Hand-over after my visit to the humanoid robotics group

The group builds a full-size humanoid for its own walking experiments. It needs the robot's legs: a bare leg assembly from hip to foot, without drives or electronics. The group fits its own linear actuators. Volume is 40 legs a year.

- **Joints:** hip pitch, knee pitch, ankle pitch and ankle roll. The pelvis does the rest.
- **Size:** 700 to 900 mm from hip axis to ankle axis with the leg straight, at most 140 mm wide, at most 8 kg.
- **Travel:** hip 100° forward and 20° back; knee from straight to 115°; ankle pitch 40° each way; roll 20° each way with the foot level.
- **Loads:** the whole robot, 700 N, on one foot, with 150 N sideways at the sole. It must stand on one leg with the knee bent 60°, and rise from a full squat on two.
- **Hip actuator:** 2.4 kN, 220 to 325 mm between eyes.
- **Knee actuator:** 4.3 kN, or 5.6 kN for a short lift, 225 to 315 mm between eyes.
- **Their rod ends:** ISO 12240-4 series K, 10 mm bore, ball 14 mm wide, eye 29 mm across. Actuators are swapped often, so the leg must not have to come apart for that.
- **Ankle drives:** not chosen yet. Two rods will hang from one 8 mm pin below the knee, with eyes 24 mm across. The group makes the foot bracket.
- **Pelvis:** an output flange with a 70 mm pilot, 2.5 mm high. On an 82 mm circle it has a 5 mm dowel and four M6, at 60° and 120° to either side of the dowel. The harness comes through its 16 mm hollow shaft.
- **Foot:** takes a six-axis force sensor, 70 mm across, on six M5 on a 22.5 mm circle.
- **Electronics:** a board on the shin with four M4 at 46 by 32 mm, and places for cable clips.
- **Power cuts:** a leg or lower leg that drops from level must not damage its joints.
- **Surroundings:** a dry indoor laboratory.

The designer's answer:

## What the loads come to

The side push governs the hip. 150 N at the sole acts 840 mm below the hip axis, which is 126 N m across a pair of bearings. The bent knee governs the knee drive. With a 420 mm thigh, a 367 mm shank and the hip over the ankle, the knee stands 196 mm off the line of weight at 60° of bend. That takes 700 N × 0.196 m = 137 N m.

The two lengths add up to 787 mm, near the middle of the allowed range.

## Why each actuator works through a linkage

The simple layout puts the actuator straight onto a crank of the shank. For 115° from the knee actuator's 90 mm of stroke, a crank centred on the travel is 90 / (2 sin 57.5°) = 53 mm long. In the deepest bend the rod then passes only 29 mm from the knee axis. The bearing cheeks have a radius of 24.5 mm, which leaves 4 mm for half the rod. The rod would have to run between the cheeks and push them apart, and the leg would grow wider.

I use a four-bar linkage instead. The actuator moves the pin between a link and a pair of rockers, and the link turns a 43.5 mm crank on the shank. The rod now passes the knee axis at 45 mm or more, outside the cheeks. The hip repeats the idea with a 100 mm coupler. The price is three more pivots at each joint and a shorter lever.

At the knee the lever runs from about 24.5 to 43.7 mm, so 4.3 kN gives 105 to 188 N m. At 60° of bend it is about 42 mm, or 180 N m against the 137 needed. At the hip, 2.4 kN gives about 50 to 110 N m. Holding the bare leg out level takes roughly 23 N m (6.1 kg at 0.39 m).

## A thigh of two plates

The thigh could be one hollow block. That would start as 467 × 127 × 126 mm, about 21 kg of aluminium, and the linkages would have to be threaded in through its sides. Two plates start at about 3.7 kg each and close over the finished joints like a sandwich.

Each is milled from 22 mm plate of 7075-T6 to 16 mm, with a 4 mm rim and 3.5 mm ribs. From the middle plane outwards come the cheek to 23.5 mm, the rocker to 44 mm and the plate from 47 to 63 mm. That makes the leg 126 mm wide, with every screw head sunk.

At 40 legs a year, milling suits the plates, links, yokes and shank. Castings would need patterns, and every bearing seat would still have to be machined.

## Main joints that take the side push

The two hip bearings sit 34 mm apart. The side push puts 126 N m / 34 mm = 3.7 kN on each, and half of thrust and weight adds 1.55 kN, so one bearing sees 5.25 kN. A double-row 3002 ball bearing is rated at 5.4 kN static, which leaves nothing. An RNA 4903 needle bearing of the same 13 mm width carries 14.6 kN, a safety of 2.8.

Its rollers run on a 22 mm axle of 16MnCr5, case-hardened and ground. Needles take no side load, so an acetal washer lies outside each bearing, with 0.1 mm of play.

The cranks keep the 3002, and the rockers have 6002 bearings. Of each pair of ball bearings in one housing, one is pressed against a shoulder. The other is bonded where its inner ring meets the spacer, so no error of length can load the balls.

## Holding a 10 mm pin

The rod end fixes the pin at 10 mm. Spanning the 94 mm between the plates, it would bend with 5,600 / 4 × (94 − 7) = 122 N m, or 1,240 MPa. Class 12.9 steel yields near 1,080 MPa.

So a one-piece aluminium beam reaches in from both plates, joined by a bridge behind the rod eye. Two steel sleeves in it support the pin right up to the 14 mm ball. I estimate 290 MPa in the pin at the peak, still to be tested.

With its right screw out, an anchor pin slides out through the left plate. The pins at the linkages lie beyond the plates' edges and draw out sideways. An actuator therefore comes out with the leg intact.

## Shank and ankle

The shank is one milling from 85 mm plate of 7075-T6, with cheeks, beam and ankle fork together. Bolted cheeks would add joints between bores that must line up.

The ankle's two axes cross in one block. Stacked axes would have to clear each other by at least their 12 mm shafts, which would add to the ankle's height. The sole lies 52.5 mm below the cross. Four 6001 bearings carry it. About 4 kN through the cross puts 2 kN on each of a pair, against 2.36 kN static. After body weight, that leaves roughly 3.3 kN for both ankle rods together.

## Ends of travel

Every end of hip and knee travel has a firm stop, and three of the four have polyurethane ahead of it. The straight knee meets a pad, and a steel bar 6° later. In a deep bend, a saddle on the shank meets two rings at 127.5° and aluminium at 130°. The hip's rear end has a pad 7° before its stop; its front end has none.

## Harness, sensor and board

A 16 mm bore leads the harness through hip flange and yoke. The thigh plates have M3 holes for clips, and the shin has the board's four M4. The foot plate's recess is 70.5 mm wide, so its wall stays off the sensor. Until the sensor is fitted, two M3 hold the plate. Their heads stand in the sensor's seat, so they come out when its six M5 go in; only those carry the ankle's torque. Nothing electrical is fitted.

## Order of assembly

Rockers, hip, foot and lower leg are built first, each with its bearings. The right plate lies flat and takes collars, axles and spacers. Then the lower leg, hip and anchor beams go on, then the left rockers, and the left plate closes the stack. The anchor pins go in last. The bearings are open and run in grease, which suits a dry laboratory.

## Check against the brief

- **Length:** met, 787 mm.
- **Width:** met, 126 mm.
- **Mass:** estimated at 6 to 7 kg against 8; to be weighed.
- **Hip travel:** met, 118° forward and 23° back before the pad.
- **Knee travel:** met, 127° before the buffers.
- **Ankle pitch:** over 100° each way bare; to be tested with the rods, which will use less.
- **Ankle roll:** met, 25° each way with the foot level.
- **Standing load with side push:** met by calculation in the hip's bearings, safety 2.8. The axles' tilt may bring the main bearings down to about 2.2. The whole leg is still to be load-tested.
- **One leg at 60°:** met. Rated thrust holds to about 75° and the peak to about 90°; beyond that one leg cannot carry the robot.
- **Rising from a full squat:** to be tested. Only the peak thrust is enough, with 137 N m a knee against 123, and friction is not counted; its share must be worked out before release.
- **Actuator lengths:** met, 223 to 320 mm at the hip and 228.5 to 312 mm at the knee. Both strokes run on past the leg's stops, so the drives' controllers get limits that keep their thrust off pads and stops: 227.5 to 319 mm at the hip, for 22° back to 115° forward, and 228.5 to 310.5 mm at the knee, for straight to 126°.
- **Rod ends:** met, with 10 mm pins and at least 15.5 mm of room behind the pin's axis for the eye's 14.5 mm radius.
- **Actuator swaps:** met.
- **Pelvis, sensor, board, clips and ankle pin:** met, once the foot plate's two M3 are taken out for the sensor. On the knee's deep stop the ankle rods' eyes clear the rockers by only about 1 mm.
- **Lower leg dropping from level:** about 4.5 J bare, against a pad good for 6 J; to be tested. The sensor and ankle drives add weight, so the sum must first be redone with them, and the knee pad enlarged if it comes out above 6 J.
- **Whole leg dropping from level:** not met. It brings about 7.7 J, the hip pad takes 5.8 J, and the remaining 1.9 J or so strikes the stop. The 7.7 J are for a bare leg whose knee folds freely as the thigh is caught; held straight, it brings 23 N m × cos 23° = 21 J, and actuators add their weight. Before any leg is released, a larger buffer must take the drop with the actuators fitted before the stop is met, still leave the 20° back and not overload the crank bearings. The model doesn't have this buffer yet; it still has the 5.8 J pad. A drop test has to prove it. A drop from the front stop could use up the crank bearings' whole margin, so the group should prevent it; we have yet to ask whether its drives can hold the leg without power.

Three weak spots remain. The rocker bearings keep a safety of only about 1.5 at rated thrust and 1.15 at the peak. The knee drive must not close below 228.5 mm, because pushing into the pad at full thrust leaves the linkage bearings no margin. With the toe raised, side load on the heel bearing lowers the ankle rods' limit to about 2.6 kN at 30° and 2.3 kN at 40°; this must be worked again once the bracket is known.

design.py (build123d, millimetres) builds the pieces and their assembly, and ends with product, the parts list, where each made piece names the folder of its shop programs. Its other words: bodies: what moves as one, the first standing still; joins: how the copies of a body hold; joints: a tree, each at 0 in the pose drawn; after: joints that move first; holds_by: the pair that keeps a setting, or hand, or load; stops: copies that meet at the end of a range; loops: pins that close a linkage; order: each copy with the way it comes from, and how far; show: about six seconds of the product at work; stands: false if it is held, hung or bolted down; mounted: what a wall, door or bench holds; bends: pressed aside as the other moves; part_of: the larger machine; yearly: how many are made in a year; spec: the ratings, loads, sizes and flows of such a product. Part 1 of 2:

FILE: design.py
"""Bare leg of a biped: hip, knee and two-axis ankle, with a four-bar linkage at hip and knee for the customer's linear actuators.

Each link is drawn in its own side view: X and Y in the plane of the leg, Z toward the leg's left.
"""
from functools import cache
from math import acos, atan2, cos, degrees, dist, radians, sin, tan

from build123d import *


def polar(r, angle, about=(0, 0)):
    return (about[0] + r * cos(radians(angle)), about[1] + r * sin(radians(angle)))


def heading(a, b):
    return degrees(atan2(b[1] - a[1], b[0] - a[0]))


def turned_by(point, angle, origin=(0, 0)):
    return polar(dist((0, 0), point), angle + heading((0, 0), point), origin)


def meet(a, ra, b, rb):
    """The point ra from a and rb from b, on the left of the way from a to b."""
    d = dist(a, b)
    return polar(ra, heading(a, b) + degrees(acos((ra * ra + d * d - rb * rb) / (2 * ra * d))), a)


def bolt_circle(d, count, start=0, about=(0, 0)):
    return [polar(d / 2, start + 360 * k / count, about) for k in range(count)]


# ---- Pose: the angle of each link's X axis above the horizontal
KNEE_HEIGHT = 144
THIGH_ANGLE, SHANK_ANGLE, PELVIS_ANGLE, FOOT_PITCH, FOOT_ROLL = 65, -4, 42.5, -22, 3

# ---- Travel from that pose, counter-clockwise as seen from the left
HIP_RANGE = (-141, 8)  # the rear stop, toward which the leg falls, lies behind a buffer
KNEE_RANGE = (-110, 26)  # each end is a firm stop behind a buffer; the leg is straight at -104, where the link's tooth meets its pad
KNEE_TOUCH = 23.5  # where saddle and buffers first meet in a deep bend
PITCH_RANGE = (0, 226.5)  # until the foot plate meets the shank; the ankle's rods, once fitted, use less of it
ROLL_TRAVEL = 25
FOOT_LEVEL = 101  # ankle pitch at which the sole is square to the shank

# ---- Threads and fits
PITCH = {3: 0.5, 4: 0.7, 5: 0.8, 6: 1.0}
CLEAR = {3: 3.4, 4: 4.5, 5: 5.5, 6: 6.6}
SCREW_HEAD = {3: 5.5, 4: 7, 5: 8.5, 6: 10}
DRILL_POINT, DRILL_PAST = 140, 3  # tap drills go three pitches past the thread, where there is room
REAM_STOCK, REAM_PAST = 0.2, 0.6  # a dowel hole is drilled this much smaller and deeper
LEAD = 0.4  # lead-in chamfer of bores and shaft ends
SLIP = 0.02  # off a shaft that is pushed in by hand, and on the seat of a bearing that is bonded, G7
SNUG = 0.01  # off an axle, which takes the actuators' reversing thrust
PRESS = 0.02  # off a bearing seat in aluminium, N7
TIGHT = 0.03  # on a steel pin or sleeve that is pressed into aluminium
NIP = 0.3  # a shaft ends this short of its washer, which so clamps the stack
DOWEL_ROOM = 0.3  # over the end of a dowel, which is shut in between two blind holes
DOWEL_FLOAT = 1  # the second dowel of a pair only clocks, in a slot this much longer than wide that points at the first

# ---- Bearings (ISO 15): needle rollers RNA 4903 at hip and knee, double-row 3002 at the cranks, 6002 in the rockers, 6001 at the ankle
# Of each pair of ball bearings in one housing, the left one (at the roll axis, the heel's) is pressed onto a shoulder and locates the joint.
# The other slides in with retaining compound until its inner ring meets the spacer, and sets there: no error of a width or length can load the balls.
BORE, BEARING_D, BEARING_W, ROCKER_BEARING_W = 15, 32, 13, 9
ANKLE_BORE, ANKLE_BEARING_D, ANKLE_BEARING_W = 12, 28, 8
SEAT, BONDED_SEAT = BEARING_D - PRESS, BEARING_D + SLIP
ANKLE_SEAT, ANKLE_BONDED_SEAT = ANKLE_BEARING_D - PRESS, ANKLE_BEARING_D + SLIP
RACE_D, NEEDLE_D, NEEDLE_PLAY = 22, 30, 0.02  # as wide as a 3002; both of a pair are pressed in, and their rollers run on the hardened main axle
NEEDLE_SEAT = NEEDLE_D - PRESS
THRUST_D, THRUST_T, END_PLAY = 27.6, 2.95, 0.1  # an acetal washer between each needle bearing and its collar takes the side load
FLOAT = 0.3  # room on each side of a bonded outer ring, in which it finds its place
SHOULDER_D, ANKLE_SHOULDER_D = 28, 25  # bores of the shoulders and rings, which touch the outer ring only
ABUT_D, ANKLE_ABUT_D = 18.5, 15.5  # shoulders that touch the inner ring only
RING_D, CHEEK_RING_D, RING_PCD, RING_T, RING_SCREWS = 46, 47, 40, 2, 6
RING_SEAM = 0.2  # between the flats of a cheek's two rings
RING_THREAD = 7
DISC_D = 17
EYE_R, CHEEK_R = 25, 24.5
CRANK = 43.5  # from the hip or knee axis to the second bearing of its cheek

# ---- Levels, from the leg's middle plane
WEB_Z = 8  # narrow end of knee link and hip coupler
ROD_EYE_Z = 10  # their slot for the actuator's rod eye
SLOT_Z, CHEEK_Z, HEAD_Z = 9, 23.5, 26.5
CHEEK_FACES = {1: CHEEK_Z, -1: CHEEK_Z + FLOAT}  # left and right; the right rings stand clear of their bearings
TINE_Z = 23.5
ROCKER_Z, ROCKER_T, RECESS, RECESS_D = 29.5, 14.5, 4, 46.6
PLATE_Z, PLATE_T = 47, 16
ROCKER_SEAT_Z = ROCKER_Z + ROCKER_T - RECESS  # outer face of a rocker's bearings
CHEEK_INNER_Z, ROCKER_INNER_Z = CHEEK_Z - BEARING_W, ROCKER_SEAT_Z - ROCKER_BEARING_W
COLLAR_Z = CHEEK_Z + END_PLAY + THRUST_T  # shoulders of a main axle

# ---- Thigh plate: the knee axis is its origin
THIGH = 420
KNEE, HIP = (0, 0), (THIGH, 0)
KNEE_ROCKER_AT, HIP_ROCKER_AT = (61.5, -33.5), (348.5, 7)
HIP_ANCHOR_AT, KNEE_ANCHOR_AT = (115.5, -49.5), (303.5, 49)
SPACERS_AT = [(127.5, -5), (318.5, -22.5)]
MAIN_BOSS_R, BOSS_R, SPACER_BOSS_R = 16.5, 14, 9
MAIN_CBORE, BOSS_CBORE, SPACER_CBORE, CBORE_DEPTH, SPACER_CBORE_DEPTH = 26, 21, 13, 9, 11
RIM, RIB, LEDGE, BOSS_LEDGE, POCKET_DEPTH, CORNER_R = 4, 3.5, 4, 1.5, 10, 3.2
LOW_CROSS, MID_CROSS, FRONT_NODE = (142, -18), (243, 1.5), (192, 42)
RIBS = [((93, 29), SPACERS_AT[0]), (SPACERS_AT[0], LOW_CROSS), (LOW_CROSS, (177, -52)), ((124, -40), LOW_CROSS), (LOW_CROSS, FRONT_NODE),
        (FRONT_NODE, MID_CROSS), (MID_CROSS, (287, -34)), ((178, -52), MID_CROSS), (MID_CROSS, (300, 44)), (KNEE_ANCHOR_AT, HIP_ROCKER_AT),
        (HIP_ROCKER_AT, (378, -20)), ((287, -34), (344, 4)), ((378, -20), (414, 18))]
STRUT, STRUT_W = ((18, 12), (106, -43)), 5
TAB_END, TAB_W, TAB_HOLE_AT, TAB_HOLE = 23.5, 14, 20, 4
CLIP_HOLES = [(18.5, 15), (61, -18.5), (186, -48.5), (297, -31), (386, -17)]
CLIP_BOSS_R = 3.5
BLIND_POCKETS = [(88, -42), (399, -10)]
SPACER_D, SPACER_SEAT_D, SPACER_SEAT = 18, 18.2, 1.5  # seat in the plate
PIN_D = 10  # ground h6; takes an ISO 12240-4 rod end, series K: 10 mm bore, ball 14 wide, eye 29 across
BALL_Z, NOSE_D = 7, 13  # at both ends of each actuator, the pin's right screw clamps that ball in the middle
PIN_BEARS, PIN_NECK = 21, 7  # beyond this level a pin is only a tie rod, and is necked
ANCHOR_NIP = 0.8  # an anchor pin ends this short of its right washer, which so draws the sleeves onto the narrowest ball
ANCHOR_D = 20
BRIDGE_W, BRIDGE_FROM, BRIDGE_TO = 14, 15.5, 31  # the two barrels of an anchor are one piece: this bridge behind the rod eye takes the bending off the pin
BRIDGE_TAPER, BRIDGE_R, BRIDGE_BLEND_R = (12, 30), 2, 8.5  # between these levels it falls to a rib
BRIDGE_ANGLES = (168, -25)  # at the hip's and the knee's anchor, turned away from the actuator
ANCHOR_BORE, ANCHOR_SEAT, ANCHOR_FLANGE = 12, 10, (16, 1.5)  # for the steel sleeves in which the pin lies
ANCHOR_DOWEL, ANCHOR_DOWEL_AT, ANCHOR_DOWEL_DEPTH = (3, 8), 12, 5  # clocks the bridge to each plate
PLATE_DOWEL_DEPTH = ANCHOR_DOWEL[1] - ANCHOR_DOWEL_DEPTH + DOWEL_ROOM
SPIGOT_D, SPIGOT_LEAD = 12, 1  # the axles' ends in the plates
AXLE_NIP, AXLE_STAGGER = 0.5, 1.5  # a rocker axle's left shoulder stands clear of its plate, which so clamps the stack; the main axles enter that plate first
AXLE_FLATS, AXLE_FLATS_L = 13, 5.5  # for the spanner that holds a rocker axle while it is screwed to the right plate
NECK_D, NECK_L, NECK_FILLET, TAPER_END, RACE_RAMP = 16, 5, 0.8, (13, 46), 1.5  # a main axle inside its collars, and the ramp that lifts the rollers onto it
HIP_STOP_D, HIP_STOP_Z = 32, 9  # the barrel on the hip's rocker axle, on which the yoke's nose stops
BUFFER_D, BUFFER_BORE, BUFFER_W = 38, 20, 12  # two polyurethane rings of 95 Shore A, stretched over the spacer of the knee's rocker axle
LAND_D, LAND_Z = 31.8, 3.5  # the spacer's land between them, on which the saddle stops after 3 mm
BUFFER_SEAT_D, BUFFER_RIDGE = 20.5, (22.5, 2)
MAIN_COLLAR_D, ROCKER_COLLAR_D = 32, 26
COLLAR_L, COLLAR_RIB = PLATE_Z - COLLAR_Z, 17  # the plate's tab runs on down a main collar as a rib, and ends above the rings' screws
COLLAR_BORE, COLLAR_LEAD, COLLAR_HOLLOW = NECK_D + 0.1, 1, (26, 16)  # the hollow's diameter and depth, toward the plate
COLLAR_DOWEL, COLLAR_DOWEL_DEPTH = (TAB_HOLE, 10), 6  # clocks the rib to the tab
MAIN_WASHER, BOSS_WASHER = (25, 3), (20, 3)
AXLE_Z = PLATE_Z + PLATE_T - CBORE_DEPTH
AXLE_END = AXLE_Z - AXLE_NIP

# ---- Rockers and links: the first eye is the origin, the second lies on X
KNEE_ROCKER, HIP_ROCKER = 105.5, 117.5
KNEE_LINK, HIP_COUPLER = 65, 100
BOW_BACK, BOW_BELLY = (43, 5, 30), (47, -26, 26)  # x, y and radius of the knee rocker's two curves
ROCKER_RIM, ROCKER_POCKET = 3, 10
ROCKER_LUG, ROCKER_NUB = (32.5, 28, 4.5), (30, 14, 2.5)
HIP_ROCKER_W, NECK_R = 30, 15
KNEE_LINK_R, KNEE_TINE, KNEE_LINK_SLOT = 19, 30, 19
KNEE_LINK_WAIST, KNEE_LINK_EYE_R = (36, 38, 26), 12.5  # clear the knee axle in a deep bend, and the pad in the shank's slot
KNEE_BLEND = 2  # between the tines' ends and the web
KNEE_TINE_TIP = -4.5  # from here the tines slope back, to clear the shank's cheeks
TOOTH_ANGLE, TOOTH_R, TOOTH_TIP_R, TOOTH_RISE = -56, 24, 1.5, (58, 20)  # its radial face meets that pad flat when the leg is straight
CRANK_SEAT_D = 16
COUPLER_R, COUPLER_TINE, COUPLER_SLOT = 17, 60, 24
HEEL_ANGLE, HEEL_FROM, HEEL_TO, HEEL_R = 74.3, 19, 27, 4  # the coupler's heel lands flat on the yoke's toe before the linkage goes over centre
STEP_FROM, STEP_TO, STEP_FOOT, STEP_ROOT_R = 39.5, 52, 39, 8.5  # the step beyond the heel, which meets the toe's pad first
COUPLER_POCKET, COUPLER_POCKET_DEPTH = [(33, -8.5, 4.5), (51, -8.5, 4.5), (51, -3, 4.5), (39.5, 8.5, 4.5), (33, 8.5, 4.5)], 22
COUPLER_WEB_POCKET, COUPLER_WEB_FLOOR = [(68, -8, 4.5), (83, -8, 4.5), (83, 8, 4.5), (64, 8, 4.5)], 1.5
LOCK_SCREW_ANGLE, LOCK_SCREW_Z = 202, 17
SLOT_CORNER_R = 5.5

# ---- Shank: the knee axis is its origin, X runs along the shin
CRANK_ANGLE = 236.5
SHANK_CRANK_AT = polar(CRANK, CRANK_ANGLE)
ANKLE_AT, ANKLE_R = (364, -43.5), 21
SHIN_Y, CALF_Y, SHIN_FROM, SHIN_TO = -72, -47, 53, 292
STUD_AT, LUG_R = (61.5, -20), 14.5
STUD_BOSS, STUD_TIP = (20, 32), (11, 36)  # diameter and level
STUD_HOLE = 8  # reamed H7 for the g6 upper pin of the ankle's two actuators; on the knee's firm stop their ISO 12240-4 eyes, 24 across, clear the rockers by 1
SADDLE_AT = turned_by(KNEE_ROCKER_AT, THIGH_ANGLE - SHANK_ANGLE - KNEE_TOUCH)  # where the buffers lie in a deep bend
SADDLE_Z, SADDLE_ANGLES, SADDLE_TIP_R, SADDLE_BLEND_R = 13, (297, 252), 2.5, 10.5  # a rib on the lug that takes them
HEAD_WINDOW, WINDOW_R = [(28, -20), (24.5, -57), (55.5, -61), (58, -33), (47, -21)], 6.5
FLANK = [(77, HEAD_Z), (150, 23), (300, 38)]
FORK_Z, THROAT_Z, THROAT_X, THROAT_R = FLANK[-1][1], 27, 306, 9
BEAM_POCKETS = [(2, [(89.5, -58.5, 4.5), (92.5, -61, 6.5), (98.5, -58.5, 4.5)]), (2, [(118, -60.5, 7.5), (146.5, -63.5, 4.5)]),
                (2, [(169.5, -55.5, 4.5), (195, -58.5, 7.5)]), (10, [(215.5, -58.5, 7.5), (241.5, -61.5, 4.5)]),
                (13, [(268.5, -54.5, 4.5), (284, -56, 6)])]  # floor level and outline
SHIN_POCKET, SHIN_POCKET_DEPTH = [(230.5, 0, 3.5), (264, -6, 4.5), (264, 6, 4.5)], 18
CALF_POCKETS = [[(209.5, -3, 4.5), (220, -3, 4.5), (220, 3, 4.5), (209.5, 3, 4.5)],
                [(275.5, -6, 4.5), (288, -15, -4.5), (297, -22, 4.5), (299, -22, 4.5), (299, 22, 4.5), (297, 22, 4.5), (288, 15, -4.5), (275.5, 6, 4.5)]]
CALF_FLOOR = 5  # left behind the shin's face
SHIN_SCREWS = [(x, z) for x in (221, 267) for z in (-16, 16)]  # parked in their holes; they hold nothing until a board is fitted
SHIN_HOLES, SHIN_THREAD = (105, 189), 7.5
HEAD_HOLE, FORK_HOLE = (11.5, -53), (328, -55)
SLOT_FLOOR, NOTCH_FLOOR, NOTCH_FROM, NOTCH_TO, NOTCH_R = 30, 52, 8, 30, 8.5  # measured from the line of the cheek's two bearings
PAD_D, PAD_SEAT_D, PAD_AT, PAD_TOP, PAD_FOOT, PAD_FLAT = 18, 17.6, 40, 14, 6, 11  # a polyurethane pad of 95 Shore A stands in the slot's floor, and buffers the straight knee
PAD_RIB, PAD_L = 9, SLOT_FLOOR + PAD_FOOT - PAD_TOP  # a rib across the slot backs it
BROW_ANGLE = heading(SHANK_CRANK_AT, (SHIN_FROM, SHIN_Y)) + 90 - degrees(acos(CHEEK_R / dist(SHANK_CRANK_AT, (SHIN_FROM, SHIN_Y))))
BROW_AT = polar(CHEEK_R, BROW_ANGLE - 90, SHANK_CRANK_AT)  # where the head's front face leaves the cheek
BAR_FROM, BAR_TO, BAR_W, BAR_T, BAR_R, BAR_HEEL_R, BAR_SCREW_AT, BAR_SCREW_Z = -5, 22.5, 47, 5, 7, 3, 10, 17
BEVEL_AT, BEVEL_ANGLE = -0.2, 38.5  # the land on which the knee link stops once the pad is pressed in
KEY_AT, KEY_W, KEY_H, KEY_PLAY = 17, 4, 3, 0.1  # the bar's key lies in a groove across both cheeks, and takes the link's push off the screws
BAR_THREAD, BAR_DRILL_PAST = 8.3, 1.5  # ends short of the bearing's seat
BROW_HOLE_AT, BROW_THREAD, BROW_SINK = 46, 8.5, 9

# ---- Hip yoke and flange: the hip axis is the origin, X points to the pelvis
YOKE_CRANK_ANGLE = -83
YOKE_CRANK_AT = polar(CRANK, YOKE_CRANK_ANGLE)
YOKE_TOP, YOKE_BACK, YOKE_FRONT, YOKE_FLOOR = 55, -35, 26, 26
YOKE_TOE, YOKE_INSTEP, YOKE_NOSE, YOKE_WEB_Z = (26, -91, 10), (52.5, -71, -16), (36, 39.4, 4), 8.5  # stop the hip at its two ends
HIP_PAD_D, HIP_PAD_SEAT_D, HIP_PAD_AT, HIP_PAD_L, HIP_PAD_FOOT = 14, 13.6, 45, 22, 7  # a polyurethane pad of 95 Shore A stands in the toe, this far from the crank
HIP_PAD_TRAVEL = 5  # by which it is pressed in when the heel lands
YOKE_POCKET, YOKE_POCKET_DEPTH = [(35, -37, 4.5), (46, -29, 4.5), (46, 17, 4.5), (35, 17, 4.5)], 10.5
FLANGE_D, FLANGE_T = 96, 11
FLANGE_PILOT, FLANGE_PILOT_DEPTH, FLANGE_PCD = 70, 3, 82  # takes the output flange of the pelvis's yaw actuator
FLANGE_BOLT_ANGLES = (60, 120, 240, 300)  # four M6 go into that flange from the leg's side, where a straight driver passes yoke and collars
YAW_DOWEL = (5, 6)  # diameter and depth of the hole that sets the yaw's zero
CABLE_BORE = 16  # leads the harness from the actuator's hollow shaft into the yoke's slot
FLANGE_RIM_HOLES, FLANGE_RIM_START, FLANGE_RIM_THREAD = 12, 22.5, 5
FLANGE_SCREWS, FLANGE_CBORE = [(y, z) for y in (-22, 16) for z in (-8, 8)], (10, 5)
FLANGE_DOWELS, FLANGE_DOWEL_L = {5: (-30, 0), 4: (30, 0)}, 10  # of two sizes, so that the flange seats one way only
YOKE_THREAD, YOKE_DOWEL_DEPTH = 14.5, 6
FLANGE_DOWEL_DEPTH = FLANGE_DOWEL_L - YOKE_DOWEL_DEPTH + DOWEL_ROOM

# ---- Ankle and foot: the middle of the cross is the origin, X points to the heel, the sole faces -Y
CAP_D, CAP_T, CAP_SPIGOT, CAP_PCD, CAP_HOLE, CAP_RELIEF, CAP_START = 42, 3, 1.5, 35, 16.5, 24, 24
CAP_SPIGOT_D, CAP_THREAD, ROLL_CAP_START, ANKLE_DISC_D = 27.9, 6, 30, 15
ANKLE_SEAT_Z = FORK_Z - CAP_SPIGOT
ANKLE_INNER_Z = ANKLE_SEAT_Z - ANKLE_BEARING_W
BLOCK, BLOCK_L, BLOCK_R, TRUNNION_SPIGOT = 26, 40, 3, 13.5
FOOT_TOP, FOOT_T, FOOT_W, TOE_X, HEEL_X, HEEL_CORNER, TOE_CORNER = 40, 12.5, 80, -38.5, 67, 12, 8
SENSOR_D, SENSOR_DEPTH, SENSOR_MOUTH, SENSOR_PCD, SENSOR_BOLTS = 70, 7.5, 38, 22.5, 6  # seat of a 70 mm six-axis force sensor
SENSOR_SEAT_D = SENSOR_D + 0.5  # its wall must not touch the sensor
FOOT_HOLES = {12: [(55.5, z) for z in (-15, 0, 15)], 6: [(x, z) for x in (-30, 42.5) for z in (-32, 32)], 4: [(32, -32), (32, 32)]}  # for the sole and the ankle rods' bracket
FOOT_SCREWS = [(-5.5, 0), (5.5, 0)]
FOOT_DOWELS, FOOT_DOWEL, PAD_DOWEL_DEPTH = [(-18, 0), (18, 0)], (3, 8), 5.2
FOOT_DOWEL_DEPTH = FOOT_DOWEL[1] - PAD_DOWEL_DEPTH + DOWEL_ROOM
FOOT_YOKE_L, FOOT_YOKE_W, FOOT_YOKE_T = 30, 40, 7.5  # the edges of this pad stop the roll
LUG_Z, LUG_INNER_Z, LUG_FOOT_W = 33, 22, 22
ROLL_SEAT_Z = LUG_Z - CAP_SPIGOT
ROLL_INNER_Z = ROLL_SEAT_Z - ANKLE_BEARING_W


# ---- Outlines and cutters that several pieces share

def belt(*wheels):
    """The face inside a belt that runs counter-clockwise round wheels (x, y, r); r < 0 is a hollow, r = 0 a corner."""
    runs = []
    for (*a, ra), (*b, rb) in zip(wheels, wheels[1:] + wheels[:1]):
        out = heading(a, b) - degrees(acos((ra - rb) / dist(a, b)))
        runs.append((polar(ra, out, a), polar(rb, out, b), out))
    edges = []
    for (start, end, out), (on, _, next_out), (*centre, r) in zip(runs, runs[1:] + runs[:1], wheels[1:] + wheels[:1]):
        edges.append(Edge.make_line(start, end))
        if r:
            wrap = (next_out - out) % 360 if r > 0 else -((out - next_out) % 360)
            edges.append(Edge.make_three_point_arc(end, polar(r, out + wrap / 2, centre), on))
    return Face(Wire(edges))


def rounded(face, r):
    """The pocket as a cutter of radius r leaves it."""
    return Face(face.outer_wire().offset_2d(-r).offset_2d(r))


def holds(face, point):
    return face.is_inside((*point, 0))


def drill_depth(d, thread, past=DRILL_PAST):
    return thread + past * PITCH[d]


def point_of(d):
    return d / 2 / tan(radians(DRILL_POINT / 2))


@cache
def tapped(d, thread, past=DRILL_PAST):
    """A blind tapped hole that goes down from the origin."""
    core, deep = d - PITCH[d], drill_depth(d, thread, past)
    with BuildPart() as hole:
        with BuildSketch(Plane.XZ):
            Polygon((0, 0), (0, -deep - point_of(core)), (core / 2, -deep), (core / 2, -thread), (d / 2, -thread), (d / 2, 0), align=None)
        revolve(axis=Axis.Z)
    return hole.part


@cache
def seat(d, depth, both=False):
    """A bore that goes down from the origin, with a lead-in at its mouth, or at both."""
    r = d / 2
    low = [(r + LEAD, -depth), (r, LEAD - depth)] if both else [(r, -depth)]
    with BuildPart() as bore:
        with BuildSketch(Plane.XZ):
            Polygon((0, 0), (0, -depth), *low, (r, -LEAD), (r + LEAD, 0), align=None)
        revolve(axis=Axis.Z)
    return bore.part


@cache
def dowel_hole(d, depth):
    """A blind reamed hole that goes down from the origin."""
    core, deep = d - REAM_STOCK, depth + REAM_PAST
    with BuildPart() as hole:
        with BuildSketch(Plane.XZ):
            Polygon((0, 0), (0, -deep - point_of(core)), (core / 2, -deep), (core / 2, -depth), (d / 2, -depth), (d / 2, -LEAD), (d / 2 + LEAD, 0), align=None)
        revolve(axis=Axis.Z)
    return hole.part


def dowel_slot_outline(d):
    return belt((-DOWEL_FLOAT / 2, 0, d / 2), (DOWEL_FLOAT / 2, 0, d / 2))


@cache
def dowel_slot(d, depth):
    """A blind slot along X that goes down from the origin."""
    with BuildPart() as slot:
        extrude(dowel_slot_outline(d), depth, dir=(0, 0, -1))
        with BuildSketch(Plane.XY.offset(-LEAD)):
            add(dowel_slot_outline(d))
        extrude(amount=LEAD, taper=-45)
    return slot.part


def on_both_sides(points, z, right_z=None):
    """Places on the two faces at z and -z (or -right_z), each looking outward."""
    return [Pos(x, y, level) * Rot(turn, 0, 0) for x, y in points for level, turn in ((z, 0), (-(right_z or z), 180))]


@cache
def seat_pair(left, right, shoulder, inner_z, face, right_face, room=FLOAT):
    """The bores for two bearings whose inner faces lie at inner_z; the one on -Z has room to find its place."""
    with BuildPart() as bores:
        Cylinder(shoulder / 2, 2 * face)
        for place, d, depth in zip(on_both_sides([(0, 0)], face, right_face), (left, right), (face - inner_z, right_face - inner_z + room)):
            with Locations(place):
                add(seat(d, depth))
    return bores.part


def cheek_seats(crank_at):
    """For the needle bearings on the origin and the crank's ball bearings."""
    levels = (CHEEK_INNER_Z, *CHEEK_FACES.values())
    return [seat_pair(NEEDLE_SEAT, NEEDLE_SEAT, SHOULDER_D, *levels, 0), Pos(*crank_at) * seat_pair(SEAT, BONDED_SEAT, SHOULDER_D, *levels)]


def ankle_seats(inner_z, face):
    return seat_pair(ANKLE_SEAT, ANKLE_BONDED_SEAT, ANKLE_SHOULDER_D, inner_z, face, face)


def ring_screws(at, start=0):
    return bolt_circle(RING_PCD, RING_SCREWS, start, at)


def cheek_screws(angle):
    """The twelve screws of a cheek whose second bearing lies at angle from the first."""
    return ring_screws((0, 0), angle + 30) + ring_screws(polar(CRANK, angle), angle + 30)


def cap_screws(at=(0, 0), start=CAP_START):
    return bolt_circle(CAP_PCD, RING_SCREWS, start, at)


def turned(steps, bore=0):
    """A bush or stud along Z from steps (diameter, to z), with a lead-in at each end."""
    with BuildPart() as bush:
        z = 0
        for d, to in steps:
            with BuildSketch(Plane.XY.offset(z)):
                Circle(d / 2)
                if bore:
                    Circle(bore / 2, mode=Mode.SUBTRACT)
            extrude(amount=to - z)
            z = to
        ends = bush.edges().filter_by(GeomType.CIRCLE).group_by(Axis.Z)
        chamfer(ends[0] + ends[-1], LEAD)
    return bush.part


def shaft(d, half, screw, thread):
    """A shaft along Z about the origin, tapped at both ends."""
    with BuildPart() as pin:
        Cylinder(d / 2, 2 * half)
        chamfer(pin.edges().filter_by(GeomType.CIRCLE), LEAD)
        with Locations(*on_both_sides([(0, 0)], half)):
            add(tapped(screw, thread), mode=Mode.SUBTRACT)
    return pin.part


def mirrored(half):
    """A whole outline of (diameter, z) from its upper half."""
    return [(d, -z) for d, z in half[::-1]] + half


def spindle(outline, screw, thread):
    """A shaft along Z from an outline of (diameter, z), tapped at both ends."""
    low, high = outline[0][1], outline[-1][1]
    with BuildPart() as pin:
        with BuildSketch(Plane.XZ):
            Polygon((0, low), *[(d / 2, z) for d, z in outline], (0, high), align=None)
        revolve(axis=Axis.Z)
        with Locations(*on_both_sides([(0, 0)], high, -low)):
            add(tapped(screw, thread), mode=Mode.SUBTRACT)
    return pin.part


def tie_end(d, end):
    """The outline of a pin of diameter d, from where it is necked to its end."""
    return [(d, PIN_BEARS), (PIN_NECK, PIN_BEARS + d - PIN_NECK), (PIN_NECK, end - LEAD), (PIN_NECK - 2 * LEAD, end)]


def washer(d, t, screw):
    with BuildPart() as disc:
        with BuildSketch():
            Circle(d / 2)
            Circle(CLEAR[screw] / 2, mode=Mode.SUBTRACT)
        extrude(amount=t)
    return disc.part


# ---- Thigh

MAIN_AXES, ROCKER_AXES, ANCHORS = [KNEE, HIP], [KNEE_ROCKER_AT, HIP_ROCKER_AT], [HIP_ANCHOR_AT, KNEE_ANCHOR_AT]
TAB_HOLES = [(-TAB_HOLE_AT, 0), (THIGH + TAB_HOLE_AT, 0)]
PLATE_BORES = [(MAIN_AXES, SPIGOT_D, MAIN_CBORE, CBORE_DEPTH), (ROCKER_AXES, SPIGOT_D, BOSS_CBORE, CBORE_DEPTH), (ANCHORS, BORE, BOSS_CBORE, CBORE_DEPTH)]
ANCHOR_DOWELS = [polar(ANCHOR_DOWEL_AT, angle, at) for at, angle in zip(ANCHORS, BRIDGE_ANGLES)]


def thigh_hull(inset=0):
    return belt((*KNEE, MAIN_BOSS_R - inset), (*HIP_ANCHOR_AT, BOSS_R - inset), (*HIP, MAIN_BOSS_R - inset), (*KNEE_ANCHOR_AT, BOSS_R - inset))


@cache
def thigh_outline():
    with BuildSketch() as outline:
        add(thigh_hull())
        with Locations(KNEE_ROCKER_AT):
            Circle(BOSS_R)
        with Locations((THIGH / 2, 0)):
            RectangleRounded(THIGH + 2 * TAB_END, TAB_W, CORNER_R)
    return Face(outline.face().outer_wire().offset_2d(CORNER_R + 1).offset_2d(-CORNER_R - 1))


def thigh_bays(ledge, boss_ledge):
    """What lies between rim, ribs and bosses, less a ledge along them."""
    with BuildSketch() as field:
        add(thigh_hull(RIM + ledge))
        for (a, b), width in [*((rib, RIB) for rib in RIBS), (STRUT, STRUT_W)]:
            with Locations(Pos((a[0] + b[0]) / 2, (a[1] + b[1]) / 2) * Rot(0, 0, heading(a, b))):
                SlotCenterToCenter(dist(a, b), width + 2 * ledge, mode=Mode.SUBTRACT)
        for places, r in ((MAIN_AXES, MAIN_BOSS_R + boss_ledge), (ROCKER_AXES + ANCHORS, BOSS_R + boss_ledge), (SPACERS_AT, SPACER_BOSS_R + boss_ledge),
                          (CLIP_HOLES, CLIP_BOSS_R + ledge)):
            with Locations(*places):
                Circle(r, mode=Mode.SUBTRACT)
    return [rounded(bay, CORNER_R) for bay in field.faces().sort_by(Axis.X) if bay.area > 150 and not (ledge and any(holds(bay, p) for p in BLIND_POCKETS))]


@cache
def thigh_pockets():
    return thigh_bays(0, 0)


@cache
def thigh_windows():
    return thigh_bays(LEDGE, BOSS_LEDGE)


@cache
def make_left_thigh_plate():
    with BuildPart() as plate:
        extrude(thigh_outline(), PLATE_T, dir=(0, 0, 1))
        with BuildSketch(Plane.XY.offset(PLATE_T)):
            add(thigh_pockets())
        extrude(amount=-POCKET_DEPTH, mode=Mode.SUBTRACT)
        with BuildSketch():
            add(thigh_windows())
        extrude(amount=PLATE_T, mode=Mode.SUBTRACT)
        for places, d, cbore, depth in PLATE_BORES:
            with Locations(*[(x, y, PLATE_T) for x, y in places]):
                CounterBoreHole(d / 2, cbore / 2, depth)
        with Locations(*[(x, y, PLATE_T) for x, y in SPACERS_AT]):
            CounterBoreHole(CLEAR[6] / 2, SPACER_CBORE / 2, SPACER_CBORE_DEPTH)
        for places, bore in (*((places, seat(d, PLATE_T - depth, True)) for places, d, _, depth in PLATE_BORES), (SPACERS_AT, seat(SPACER_SEAT_D, SPACER_SEAT)),
                             (TAB_HOLES, seat(TAB_HOLE, PLATE_T)), (ANCHOR_DOWELS, dowel_hole(ANCHOR_DOWEL[0], PLATE_DOWEL_DEPTH))):
            with Locations(*[Pos(x, y) * Rot(180, 0, 0) for x, y in places]):
                add(bore, mode=Mode.SUBTRACT)
        with Locations(*CLIP_HOLES):
            Hole(3 / 2)
    return plate.part


def make_right_thigh_plate():
    with BuildPart() as plate:
        add(mirror(make_left_thigh_plate(), Plane.XZ, mode=Mode.PRIVATE))
    return plate.part


# Spindles as (outline, screw, thread depth), shafts as (diameter, half length, screw, thread depth), bushes as (steps, bore)
SPIGOT, PIN_SHOULDER_D, PIN_SHOULDER_Z = SPIGOT_D - SNUG, 12, BALL_Z - 0.2
MAIN_AXLE = (mirrored([(RACE_D, COLLAR_Z - RACE_RAMP), (RACE_D - 2 * LEAD, COLLAR_Z), (NECK_D, COLLAR_Z), (NECK_D, COLLAR_Z + NECK_L), TAPER_END, (SPIGOT, TAPER_END[1]),
                       (SPIGOT, AXLE_END - SPIGOT_LEAD), (SPIGOT - 2 * SPIGOT_LEAD, AXLE_END)]), 6, 15)
ROCKER_AXLE = (AXLE_END - AXLE_STAGGER, 4, 11.5)  # left end, screw, thread depth
# The left washer or disc is screwed tight on each actuator pin, as its head. The right screw then draws the anchor's two sleeves onto the ball,
# and at the link the pin's shoulder and the ball onto the right sleeve. Until an actuator is in, the anchors' right screws are only snug.
ANCHOR_PIN = ([(d, -z) for d, z in tie_end(PIN_D, AXLE_Z - ANCHOR_NIP)[::-1]] + tie_end(PIN_D, AXLE_Z), 4, 11.5)
LINK_PIN = ([(d, -z) for d, z in tie_end(PIN_D, ROCKER_SEAT_Z - NIP)[::-1]] + [(PIN_D, PIN_SHOULDER_Z), (PIN_SHOULDER_D, PIN_SHOULDER_Z)] + tie_end(PIN_SHOULDER_D, ROCKER_SEAT_Z), 3, 7)
CRANK_END, CRANK_SEAT = CHEEK_Z - NIP, CRANK_SEAT_D + TIGHT  # the crank pin is pressed into its link up to its collar; its journals, like the link sleeves', are j5
CRANK_PIN = ([(BORE - 2 * LEAD, -CRANK_END), (BORE, LEAD - CRANK_END), (BORE, NIP - WEB_Z), (CRANK_SEAT, NIP - WEB_Z + 1), (CRANK_SEAT, WEB_Z), (ABUT_D, WEB_Z),
              (ABUT_D, CHEEK_INNER_Z), (BORE, CHEEK_INNER_Z), (BORE, CRANK_END - LEAD), (BORE - 2 * LEAD, CRANK_END)], 3, 7)
THIGH_SPACER = (SPACER_D, PLATE_Z + SPACER_SEAT, 6, 14.5)
ANKLE_PIN = (ANKLE_BORE - SLIP, ANKLE_SEAT_Z - NIP, 3, 7)
BUSH_BORE, PIN_BORE = BORE + 0.1, PIN_D + SLIP  # the press closes a sleeve's bore by half of that play
THRUST_WASHER = ([(THRUST_D, THRUST_T)], RACE_D + 0.1)
RIDGE_Z = LAND_Z + BUFFER_W
ROCKER_SPACER = [(ABUT_D - 2 * LEAD, 0), (ABUT_D, LEAD), (ABUT_D, 1), (BUFFER_SEAT_D, 2), (BUFFER_SEAT_D, ROCKER_INNER_Z - RIDGE_Z - 2 * BUFFER_RIDGE[1]),
                 (BUFFER_RIDGE[0], ROCKER_INNER_Z - RIDGE_Z - BUFFER_RIDGE[1]), (BUFFER_RIDGE[0], ROCKER_INNER_Z - RIDGE_Z), (BUFFER_SEAT_D, ROCKER_INNER_Z - RIDGE_Z),
                 (BUFFER_SEAT_D, ROCKER_INNER_Z - LAND_Z), (LAND_D, ROCKER_INNER_Z - LAND_Z)]  # diameters and their distances from each end
HIP_STOP = ([(ABUT_D, ROCKER_INNER_Z - HIP_STOP_Z), (HIP_STOP_D, ROCKER_INNER_Z + HIP_STOP_Z), (ABUT_D, 2 * ROCKER_INNER_Z)], BUSH_BORE)
ROCKER_COLLAR = ([(ABUT_D, RING_T + 0.5), (ROCKER_COLLAR_D, PLATE_Z - ROCKER_SEAT_Z)], BUSH_BORE)
CRANK_SPACER = ([(ABUT_D, CHEEK_INNER_Z - WEB_Z)], BUSH_BORE)
ANCHOR_SLEEVE = ([(ANCHOR_BORE + TIGHT, ANCHOR_SEAT), (ANCHOR_FLANGE[0], ANCHOR_SEAT + ANCHOR_FLANGE[1]), (NOSE_D, ANCHOR_SEAT + ROD_EYE_Z - BALL_Z)], PIN_BORE)
SLEEVE_LEVELS = [(BORE + TIGHT, TINE_Z), (ABUT_D, ROCKER_INNER_Z), (BORE, ROCKER_SEAT_Z - NIP)]  # seat in the tine, collar, journal
LINK_SLEEVE = ([(d, z - BALL_Z) for d, z in [(NOSE_D, ROD_EYE_Z), *SLEEVE_LEVELS]], PIN_BORE)
LINK_BUSH = ([(d, z - ROD_EYE_Z) for d, z in SLEEVE_LEVELS], PIN_SHOULDER_D + SLIP)
ANKLE_SLEEVE = ([(ANKLE_ABUT_D, ANKLE_INNER_Z - BLOCK / 2)], ANKLE_BORE + 0.1)
TRUNNION_FROM, TRUNNION_THREAD = BLOCK_L / 2 - TRUNNION_SPIGOT, 7
TRUNNION_STEPS = [(ANKLE_BORE + TIGHT, TRUNNION_SPIGOT), (ANKLE_ABUT_D, ROLL_INNER_Z - TRUNNION_FROM), (ANKLE_BORE - SLIP, ROLL_SEAT_Z - NIP - TRUNNION_FROM)]


def make_main_axle():
    screw = MAIN_AXLE[1]
    with BuildPart() as axle:
        add(spindle(*MAIN_AXLE))
        fillet([e for e in axle.edges().filter_by(GeomType.CIRCLE) if abs(e.radius - NECK_D / 2) + abs(abs(e.arc_center.Z) - COLLAR_Z) < 1e-6], NECK_FILLET)
        Hole((screw - PITCH[screw]) / 2)
    return axle.part


def make_rocker_axle():
    """Its right shoulder is screwed against the right plate."""
    (end, screw, thread), shoulder = ROCKER_AXLE, PLATE_Z - AXLE_NIP
    with BuildPart() as pin:
        for d, low, high, lead in ((BORE - SNUG, -PLATE_Z, shoulder, LEAD), (SPIGOT, -AXLE_END, end, SPIGOT_LEAD)):
            with BuildSketch(Plane.XY.offset(low)):
                Circle(d / 2)
            extrude(amount=high - low)
            ends = pin.edges().filter_by(GeomType.CIRCLE).group_by(Axis.Z)
            chamfer(ends[0] + ends[-1], lead)
        with BuildSketch(Plane.XY.offset(shoulder)):
            Rectangle(BORE + 1, BORE + 1)
            Rectangle(BORE + 1, AXLE_FLATS, mode=Mode.SUBTRACT)
        extrude(amount=-AXLE_FLATS_L, mode=Mode.SUBTRACT)
        with Locations(*on_both_sides([(0, 0)], end, AXLE_END)):
            add(tapped(screw, thread), mode=Mode.SUBTRACT)
    return pin.part


def make_anchor_pin():
    return spindle(*ANCHOR_PIN)


def make_thigh_spacer():
    return shaft(*THIGH_SPACER)


def make_thrust_washer():
    return turned(*THRUST_WASHER)


@cache
def collar_outline():
    with BuildSketch() as outline:
        Circle(MAIN_COLLAR_D / 2)
        RectangleRounded(TAB_END, TAB_W, CORNER_R, align=(Align.MIN, Align.CENTER))
    return Face(outline.face().outer_wire().offset_2d(CORNER_R + 1).offset_2d(-CORNER_R - 1))


def make_main_collar():
    with BuildPart() as collar:
        with BuildSketch():
            Circle(MAIN_COLLAR_D / 2)
        extrude(amount=COLLAR_L - COLLAR_RIB)
        with BuildSketch(Plane.XY.offset(COLLAR_L)):
            add(collar_outline())
        extrude(amount=-COLLAR_RIB)
        with Locations(Rot(180, 0, 0)):
            CounterSinkHole(COLLAR_BORE / 2, COLLAR_BORE / 2 + COLLAR_LEAD, COLLAR_L, 90)
        with Locations((0, 0, COLLAR_L)):
            add(seat(*COLLAR_HOLLOW), mode=Mode.SUBTRACT)
        with Locations((TAB_HOLE_AT, 0, COLLAR_L)):
            add(dowel_hole(TAB_HOLE, COLLAR_DOWEL_DEPTH), mode=Mode.SUBTRACT)
    return collar.part


def make_rocker_spacer():
    outline = mirrored([(d, ROCKER_INNER_Z - z) for d, z in ROCKER_SPACER[::-1]])
    with BuildPart() as spacer:
        with BuildSketch(Plane.XZ):
            Polygon((0, -ROCKER_INNER_Z), *[(d / 2, z) for d, z in outline], (0, ROCKER_INNER_Z), align=None)
        revolve(axis=Axis.Z)
        with Locations((0, 0, ROCKER_INNER_Z)):
            add(seat(BUSH_BORE, 2 * ROCKER_INNER_Z, True), mode=Mode.SUBTRACT)
    return spacer.part


def make_knee_buffer():
    with BuildPart() as buffer:
        with BuildSketch():
            Circle(BUFFER_D / 2)
            Circle(BUFFER_BORE / 2, mode=Mode.SUBTRACT)
        extrude(amount=BUFFER_W)
    return buffer.part


def make_hip_stop():
    return turned(*HIP_STOP)


def make_rocker_collar():
    return turned(*ROCKER_COLLAR)


@cache
def anchor_section():
    """Barrel and bridge, as seen along the pin."""
    x, y, blend = BRIDGE_TO - BRIDGE_R, BRIDGE_W / 2 - BRIDGE_R, BRIDGE_W / 2 + BRIDGE_BLEND_R
    return belt((0, 0, ANCHOR_D / 2), (ANCHOR_D / 2 + 0.5, -blend, -BRIDGE_BLEND_R), (x, -y, BRIDGE_R), (x, y, BRIDGE_R), (ANCHOR_D / 2 + 0.5, blend, -BRIDGE_BLEND_R))


@cache
def bridge_waste():
    """What is cut from behind one barrel, as seen along the anchor's Y."""
    r, (near, far), air = SLOT_CORNER_R, BRIDGE_TAPER, 3 * SLOT_CORNER_R
    past = polar(air, heading((BRIDGE_FROM, far), (BRIDGE_TO, near)), (BRIDGE_TO, near))
    with BuildSketch() as waste:
        Polygon((BRIDGE_FROM, far), past, (past[0] + air, past[1]), (past[0] + air, AXLE_Z + air), (BRIDGE_FROM, AXLE_Z + air), align=None)
        fillet(waste.vertices(), r)
    return waste.face()


def make_anchor_beam():
    with BuildPart() as beam:
        extrude(anchor_section(), PLATE_Z, both=True)
        with BuildSketch(Plane.XZ):
            add([rod_eye_slot(ANCHOR_D / 2, BRIDGE_FROM), bridge_waste(), bridge_waste().mirror(Plane.XZ)])
        extrude(amount=ANCHOR_D, both=True, mode=Mode.SUBTRACT)
        for side in (1, -1):
            with BuildSketch(Plane.XY.offset(side * PLATE_Z)):
                Circle((BORE - SLIP) / 2)
            extrude(amount=side * (AXLE_END - PLATE_Z))
        ends = beam.edges().filter_by(GeomType.CIRCLE).group_by(Axis.Z)
        chamfer(ends[0] + ends[-1], LEAD)
        with Locations((0, 0, AXLE_END)):
            add(seat(ANCHOR_BORE, 2 * AXLE_END, True), mode=Mode.SUBTRACT)
        with Locations(*on_both_sides([(ANCHOR_DOWEL_AT, 0)], PLATE_Z)):
            add(dowel_hole(ANCHOR_DOWEL[0], ANCHOR_DOWEL_DEPTH), mode=Mode.SUBTRACT)
    return beam.part


def make_anchor_sleeve():
    return turned(*ANCHOR_SLEEVE)


def make_knee_washer():
    return turned([MAIN_WASHER], CLEAR[6])


def make_hip_washer():
    return washer(*MAIN_WASHER, 6)


def make_boss_washer():
    return washer(*BOSS_WASHER, 4)


# ---- Linkages

def rocker_screws(length):
    return ring_screws((0, 0), 30) + ring_screws((length, 0), 30)


def rocker_bays(outline, length, lugs=()):
    """The pocket between a rocker's eyes."""
    with BuildSketch() as field:
        add(Face(outline.outer_wire().offset_2d(-ROCKER_RIM)))
        with Locations((0, 0), (length, 0)):
            Circle(EYE_R + 1, mode=Mode.SUBTRACT)
        for lug in lugs:
            add(lug, mode=Mode.SUBTRACT)
    return rounded(field.faces().sort_by(SortBy.AREA)[-1], CORNER_R)


def rocker(outline, length, pocket, window=None):
    with BuildPart() as link:
        extrude(outline, ROCKER_T, dir=(0, 0, 1))
        with BuildSketch(Plane.XY.offset(ROCKER_T)):
            add(pocket)
        extrude(amount=-ROCKER_POCKET, mode=Mode.SUBTRACT)
        if window:
            extrude(window, ROCKER_T, dir=(0, 0, 1), mode=Mode.SUBTRACT)
        with Locations((0, 0, ROCKER_T), (length, 0, ROCKER_T)):
            CounterBoreHole(SHOULDER_D / 2, RECESS_D / 2, RECESS)
        with Locations((0, 0, ROCKER_T - RECESS), (length, 0, ROCKER_T - RECESS)):
            add(seat(SEAT, ROCKER_BEARING_W), mode=Mode.SUBTRACT)
        with Locations(*[(x, y, ROCKER_T - RECESS) for x, y in rocker_screws(length)]):
            add(tapped(3, RING_THREAD), mode=Mode.SUBTRACT)
    return link.part

@cache
def knee_rocker_outline():
    with BuildSketch() as outline:
        add(belt((0, 0, EYE_R), (*BOW_BELLY[:2], -BOW_BELLY[2]), (KNEE_ROCKER, 0, EYE_R), (KNEE_ROCKER - 17, 66, -41), BOW_BACK, (4, 56, -30)))
    return outline.face()


@cache
def knee_rocker_pocket():
    lugs = [belt(ROCKER_LUG, (ROCKER_LUG[0] - 3, ROCKER_LUG[1] + 8, ROCKER_LUG[2])), belt(ROCKER_NUB, (*polar(EYE_R - 3, heading((0, 0), ROCKER_NUB)), ROCKER_NUB[2]))]
    return rocker_bays(knee_rocker_outline(), KNEE_ROCKER, lugs)


@cache
def knee_rocker_window():
    return belt((39, 12, 5), (68, 9.5, 4.5), (68, 15, 4.5), (47, 21, 5))


@cache
def make_left_knee_rocker():
    with BuildPart() as link:
        add(rocker(knee_rocker_outline(), KNEE_ROCKER, knee_rocker_pocket(), knee_rocker_window()))
        with Locations((*ROCKER_LUG[:2], ROCKER_T)):
            add(tapped(4, RING_THREAD), mode=Mode.SUBTRACT)
    return link.part


def make_right_knee_rocker():
    with BuildPart() as link:
        add(mirror(make_left_knee_rocker(), Plane.XZ, mode=Mode.PRIVATE))
    return link.part


@cache
def hip_rocker_outline():
    with BuildSketch() as outline:
        with Locations((0, 0), (HIP_ROCKER, 0)):
            Circle(EYE_R)
        Rectangle(HIP_ROCKER, HIP_ROCKER_W, align=(Align.MIN, Align.CENTER))
        fillet([v for v in outline.vertices() if abs(abs(v.Y) - HIP_ROCKER_W / 2) < 1e-6], NECK_R)
    return outline.face()


@cache
def hip_rocker_pocket():
    return rocker_bays(hip_rocker_outline(), HIP_ROCKER)


def make_hip_rocker():
    return rocker(hip_rocker_outline(), HIP_ROCKER, hip_rocker_pocket())


@cache
def rod_eye_slot(r, depth):
    """The slot for the rod eye, as seen along the link's Y."""
    return belt((-r - 2 * SLOT_CORNER_R, SLOT_CORNER_R - ROD_EYE_Z, SLOT_CORNER_R), (depth - SLOT_CORNER_R, SLOT_CORNER_R - ROD_EYE_Z, SLOT_CORNER_R),
                (depth - SLOT_CORNER_R, ROD_EYE_Z - SLOT_CORNER_R, SLOT_CORNER_R), (-r - 2 * SLOT_CORNER_R, ROD_EYE_Z - SLOT_CORNER_R, SLOT_CORNER_R))


def forked_link(outline, tines, length, slot):
    with BuildPart() as link:
        extrude(outline, WEB_Z, both=True)
        extrude(tines, TINE_Z, both=True)
        with BuildSketch(Plane.XZ):
            add(slot)
        extrude(amount=EYE_R, both=True, mode=Mode.SUBTRACT)
        for x, z, d in ((0, TINE_Z, BORE), (length, WEB_Z, CRANK_SEAT_D)):
            with Locations((x, 0, z)):
                add(seat(d, 2 * z, True), mode=Mode.SUBTRACT)
    return link.part


@cache
def knee_link_outline(root_r=CORNER_R):
    crank, (rise_at, rise_r) = (KNEE_LINK, 0), TOOTH_RISE
    tip = turned_by((TOOTH_R - TOOTH_TIP_R, -TOOTH_TIP_R), TOOTH_ANGLE, crank)
    root = turned_by((KNEE_LINK_EYE_R + root_r, root_r), TOOTH_ANGLE, crank)
    return belt((0, 0, KNEE_LINK_R), (rise_at, -KNEE_LINK_R - rise_r, -rise_r), (*tip, TOOTH_TIP_R), (*root, -root_r), (*crank, KNEE_LINK_EYE_R),
                (*KNEE_LINK_WAIST[:2], -KNEE_LINK_WAIST[2]))


@cache
def knee_link_tines():
    """Their outline, up to the foot of the blend."""
    return belt((0, 0, KNEE_LINK_R), (KNEE_TINE + KNEE_BLEND, -KNEE_LINK_R, 0), (KNEE_TINE + KNEE_BLEND, KNEE_TINE_TIP, 0))


def make_knee_link():
    with BuildPart() as link:
        add(forked_link(knee_link_outline(), knee_link_tines(), KNEE_LINK, rod_eye_slot(KNEE_LINK_R, KNEE_LINK_SLOT)))
        with BuildSketch(Plane.XZ):
            with Locations(*[(KNEE_TINE + TINE_Z / 2, side * (WEB_Z + TINE_Z / 2)) for side in (1, -1)]):
                RectangleRounded(TINE_Z, TINE_Z, KNEE_BLEND)
        extrude(amount=EYE_R, both=True, mode=Mode.SUBTRACT)
    return link.part


@cache
def coupler_outline():
    crank, land = (HIP_COUPLER, 0), YOKE_FLOOR - YOKE_CRANK_AT[0]
    step = land - (HIP_PAD_L - HIP_PAD_FOOT - HIP_PAD_TRAVEL)
    heel = [(*turned_by((level - r, -along), -HEEL_ANGLE, crank), r) for level, along, r in (
        (step, STEP_TO, HEEL_R), (step, STEP_FROM, -STEP_ROOT_R), (land, HEEL_TO, HEEL_R), (land, HEEL_FROM, HEEL_R))]
    return belt((0, 0, COUPLER_R), (STEP_FOOT, -COUPLER_R - STEP_ROOT_R, -STEP_ROOT_R), *heel, (*crank, COUPLER_R))


@cache
def coupler_tines():
    return belt((0, 0, COUPLER_R), (COUPLER_TINE, -COUPLER_R, 0), (COUPLER_TINE, 0, 0), (COUPLER_TINE - COUPLER_R, COUPLER_R, 0))


LOCK_SCREW = Plane((*polar(COUPLER_R, LOCK_SCREW_ANGLE), LOCK_SCREW_Z), z_dir=(*polar(1, LOCK_SCREW_ANGLE), 0)).location


def make_hip_coupler():
    with BuildPart() as link:
        add(forked_link(coupler_outline(), coupler_tines(), HIP_COUPLER, rod_eye_slot(COUPLER_R, COUPLER_SLOT)))
        for side in (1, -1):
            with BuildSketch(Plane.XY.offset(side * TINE_Z)):
                add(belt(*COUPLER_POCKET))
            extrude(amount=-side * COUPLER_POCKET_DEPTH, mode=Mode.SUBTRACT)
            with BuildSketch(Plane.XY.offset(side * COUPLER_WEB_FLOOR)):
                add(belt(*COUPLER_WEB_POCKET))
            extrude(amount=side * WEB_Z, mode=Mode.SUBTRACT)
        with Locations(LOCK_SCREW):
            Hole(3 / 2, COUPLER_R - BORE / 2 + 1)
    return link.part


def make_link_pin():
    return spindle(*LINK_PIN)


def make_link_sleeve():
    return turned(*LINK_SLEEVE)


def make_link_bush():
    return turned(*LINK_BUSH)


def make_crank_pin():
    return spindle(*CRANK_PIN)


def make_crank_spacer():
    return turned(*CRANK_SPACER)


def make_pin_disc():
    return washer(DISC_D, RING_T, 3)


def ring(d):
    with BuildPart() as plate:
        with BuildSketch():
            Circle(d / 2)
            Circle(SHOULDER_D / 2, mode=Mode.SUBTRACT)
            with Locations(*ring_screws((0, 0), 30)):
                Circle(CLEAR[3] / 2, mode=Mode.SUBTRACT)
        extrude(amount=RING_T)
    return plate.part


def make_bearing_ring():
    return ring(RING_D)


def make_cheek_ring():
    with BuildPart() as plate:
        add(ring(CHEEK_RING_D))
        split(bisect_by=Plane.YZ.offset((CRANK - RING_SEAM) / 2), keep=Keep.BOTTOM)
    return plate.part


# ---- Shank

SHIN = Plane((0, SHIN_Y, 0), x_dir=(1, 0, 0), z_dir=(0, -1, 0))  # the front face; its Y is the shank's Z
BROW = Plane((*BROW_AT, 0), x_dir=(*polar(1, BROW_ANGLE), 0), z_dir=(*polar(1, BROW_ANGLE - 90), 0))  # the front face of the head
KNEE_SLOT = Plane((0, 0, 0), x_dir=(*polar(1, CRANK_ANGLE), 0), z_dir=(*polar(1, CRANK_ANGLE - 90), 0))  # looks out of the slot between the cheeks
PAD_SEAT = Plane(KNEE_SLOT.location * Pos(PAD_AT, 0, -SLOT_FLOOR - PAD_FOOT))
BAR_SCREWS = [(BAR_SCREW_AT, -BAR_SCREW_Z), (BAR_SCREW_AT, BAR_SCREW_Z)]


@cache
def shank_outline():
    lug_side = STUD_AT[0] + LUG_R
    return belt((0, 0, CHEEK_R), (*SHANK_CRANK_AT, CHEEK_R), (SHIN_FROM, SHIN_Y, 0), (SHIN_TO, SHIN_Y, 0), (346, -83, -20), (*ANKLE_AT, ANKLE_R),
                (316, -40, 12), (289, CALF_Y + 12, -12), (lug_side + 13, CALF_Y + 12, -12), (*STUD_AT, LUG_R), (54, 15.5, -20))


@cache
def saddle_outline():
    """The side view in the middle plane, with the saddle."""
    rear, front = ((*polar(BUFFER_D / 2 + SADDLE_TIP_R + 0.1, angle, SADDLE_AT), SADDLE_TIP_R) for angle in SADDLE_ANGLES)
    with BuildSketch() as outline:
        add([shank_outline(), belt((*STUD_AT, LUG_R), rear, (*SADDLE_AT, -BUFFER_D / 2), front)])
    return Face(outline.face().outer_wire().offset_2d(SADDLE_BLEND_R).offset_2d(-SADDLE_BLEND_R))


@cache
def flank_waste():
    """What is cut from one flank of the beam, as seen from the front."""
    with BuildSketch() as waste:
        with BuildLine():
            ThreePointArc(*FLANK)
            Polyline(FLANK[-1], (FLANK[-1][0], FORK_Z + 5), (FLANK[0][0], FORK_Z + 5), FLANK[0])
        make_face()
    return waste.face()


@cache
def throat():
    near, far, z = THROAT_X + THROAT_R, ANKLE_AT[0] + ANKLE_R + THROAT_R, THROAT_Z - THROAT_R
    return belt((near, -z, THROAT_R), (far, -z, THROAT_R), (far, z, THROAT_R), (near, z, THROAT_R))


@cache
def head_window():
    with BuildSketch() as window:
        Polygon(*HEAD_WINDOW, align=None)
        fillet(window.vertices(), WINDOW_R)
    return window.face()


@cache
def slot_notch():
    near, far, z = CRANK + NOTCH_FROM + NOTCH_R, CRANK + NOTCH_TO, SLOT_Z - NOTCH_R
    return belt((near, -z, NOTCH_R), (far, -z, NOTCH_R), (far, z, NOTCH_R), (near, z, NOTCH_R))


@cache
def slot_bays():
    """The deep parts of the slot, before and behind the pad's rib."""
    with BuildSketch() as bays:
        for start, end in ((-CHEEK_R - SLOT_Z, PAD_AT - PAD_RIB - 2 * SLOT_Z), (PAD_AT + 0.5, CRANK + CHEEK_R + SLOT_Z)):
            with Locations(((start + end) / 2, 0)):
                SlotCenterToCenter(end - start, 2 * SLOT_Z)
    return bays.faces()
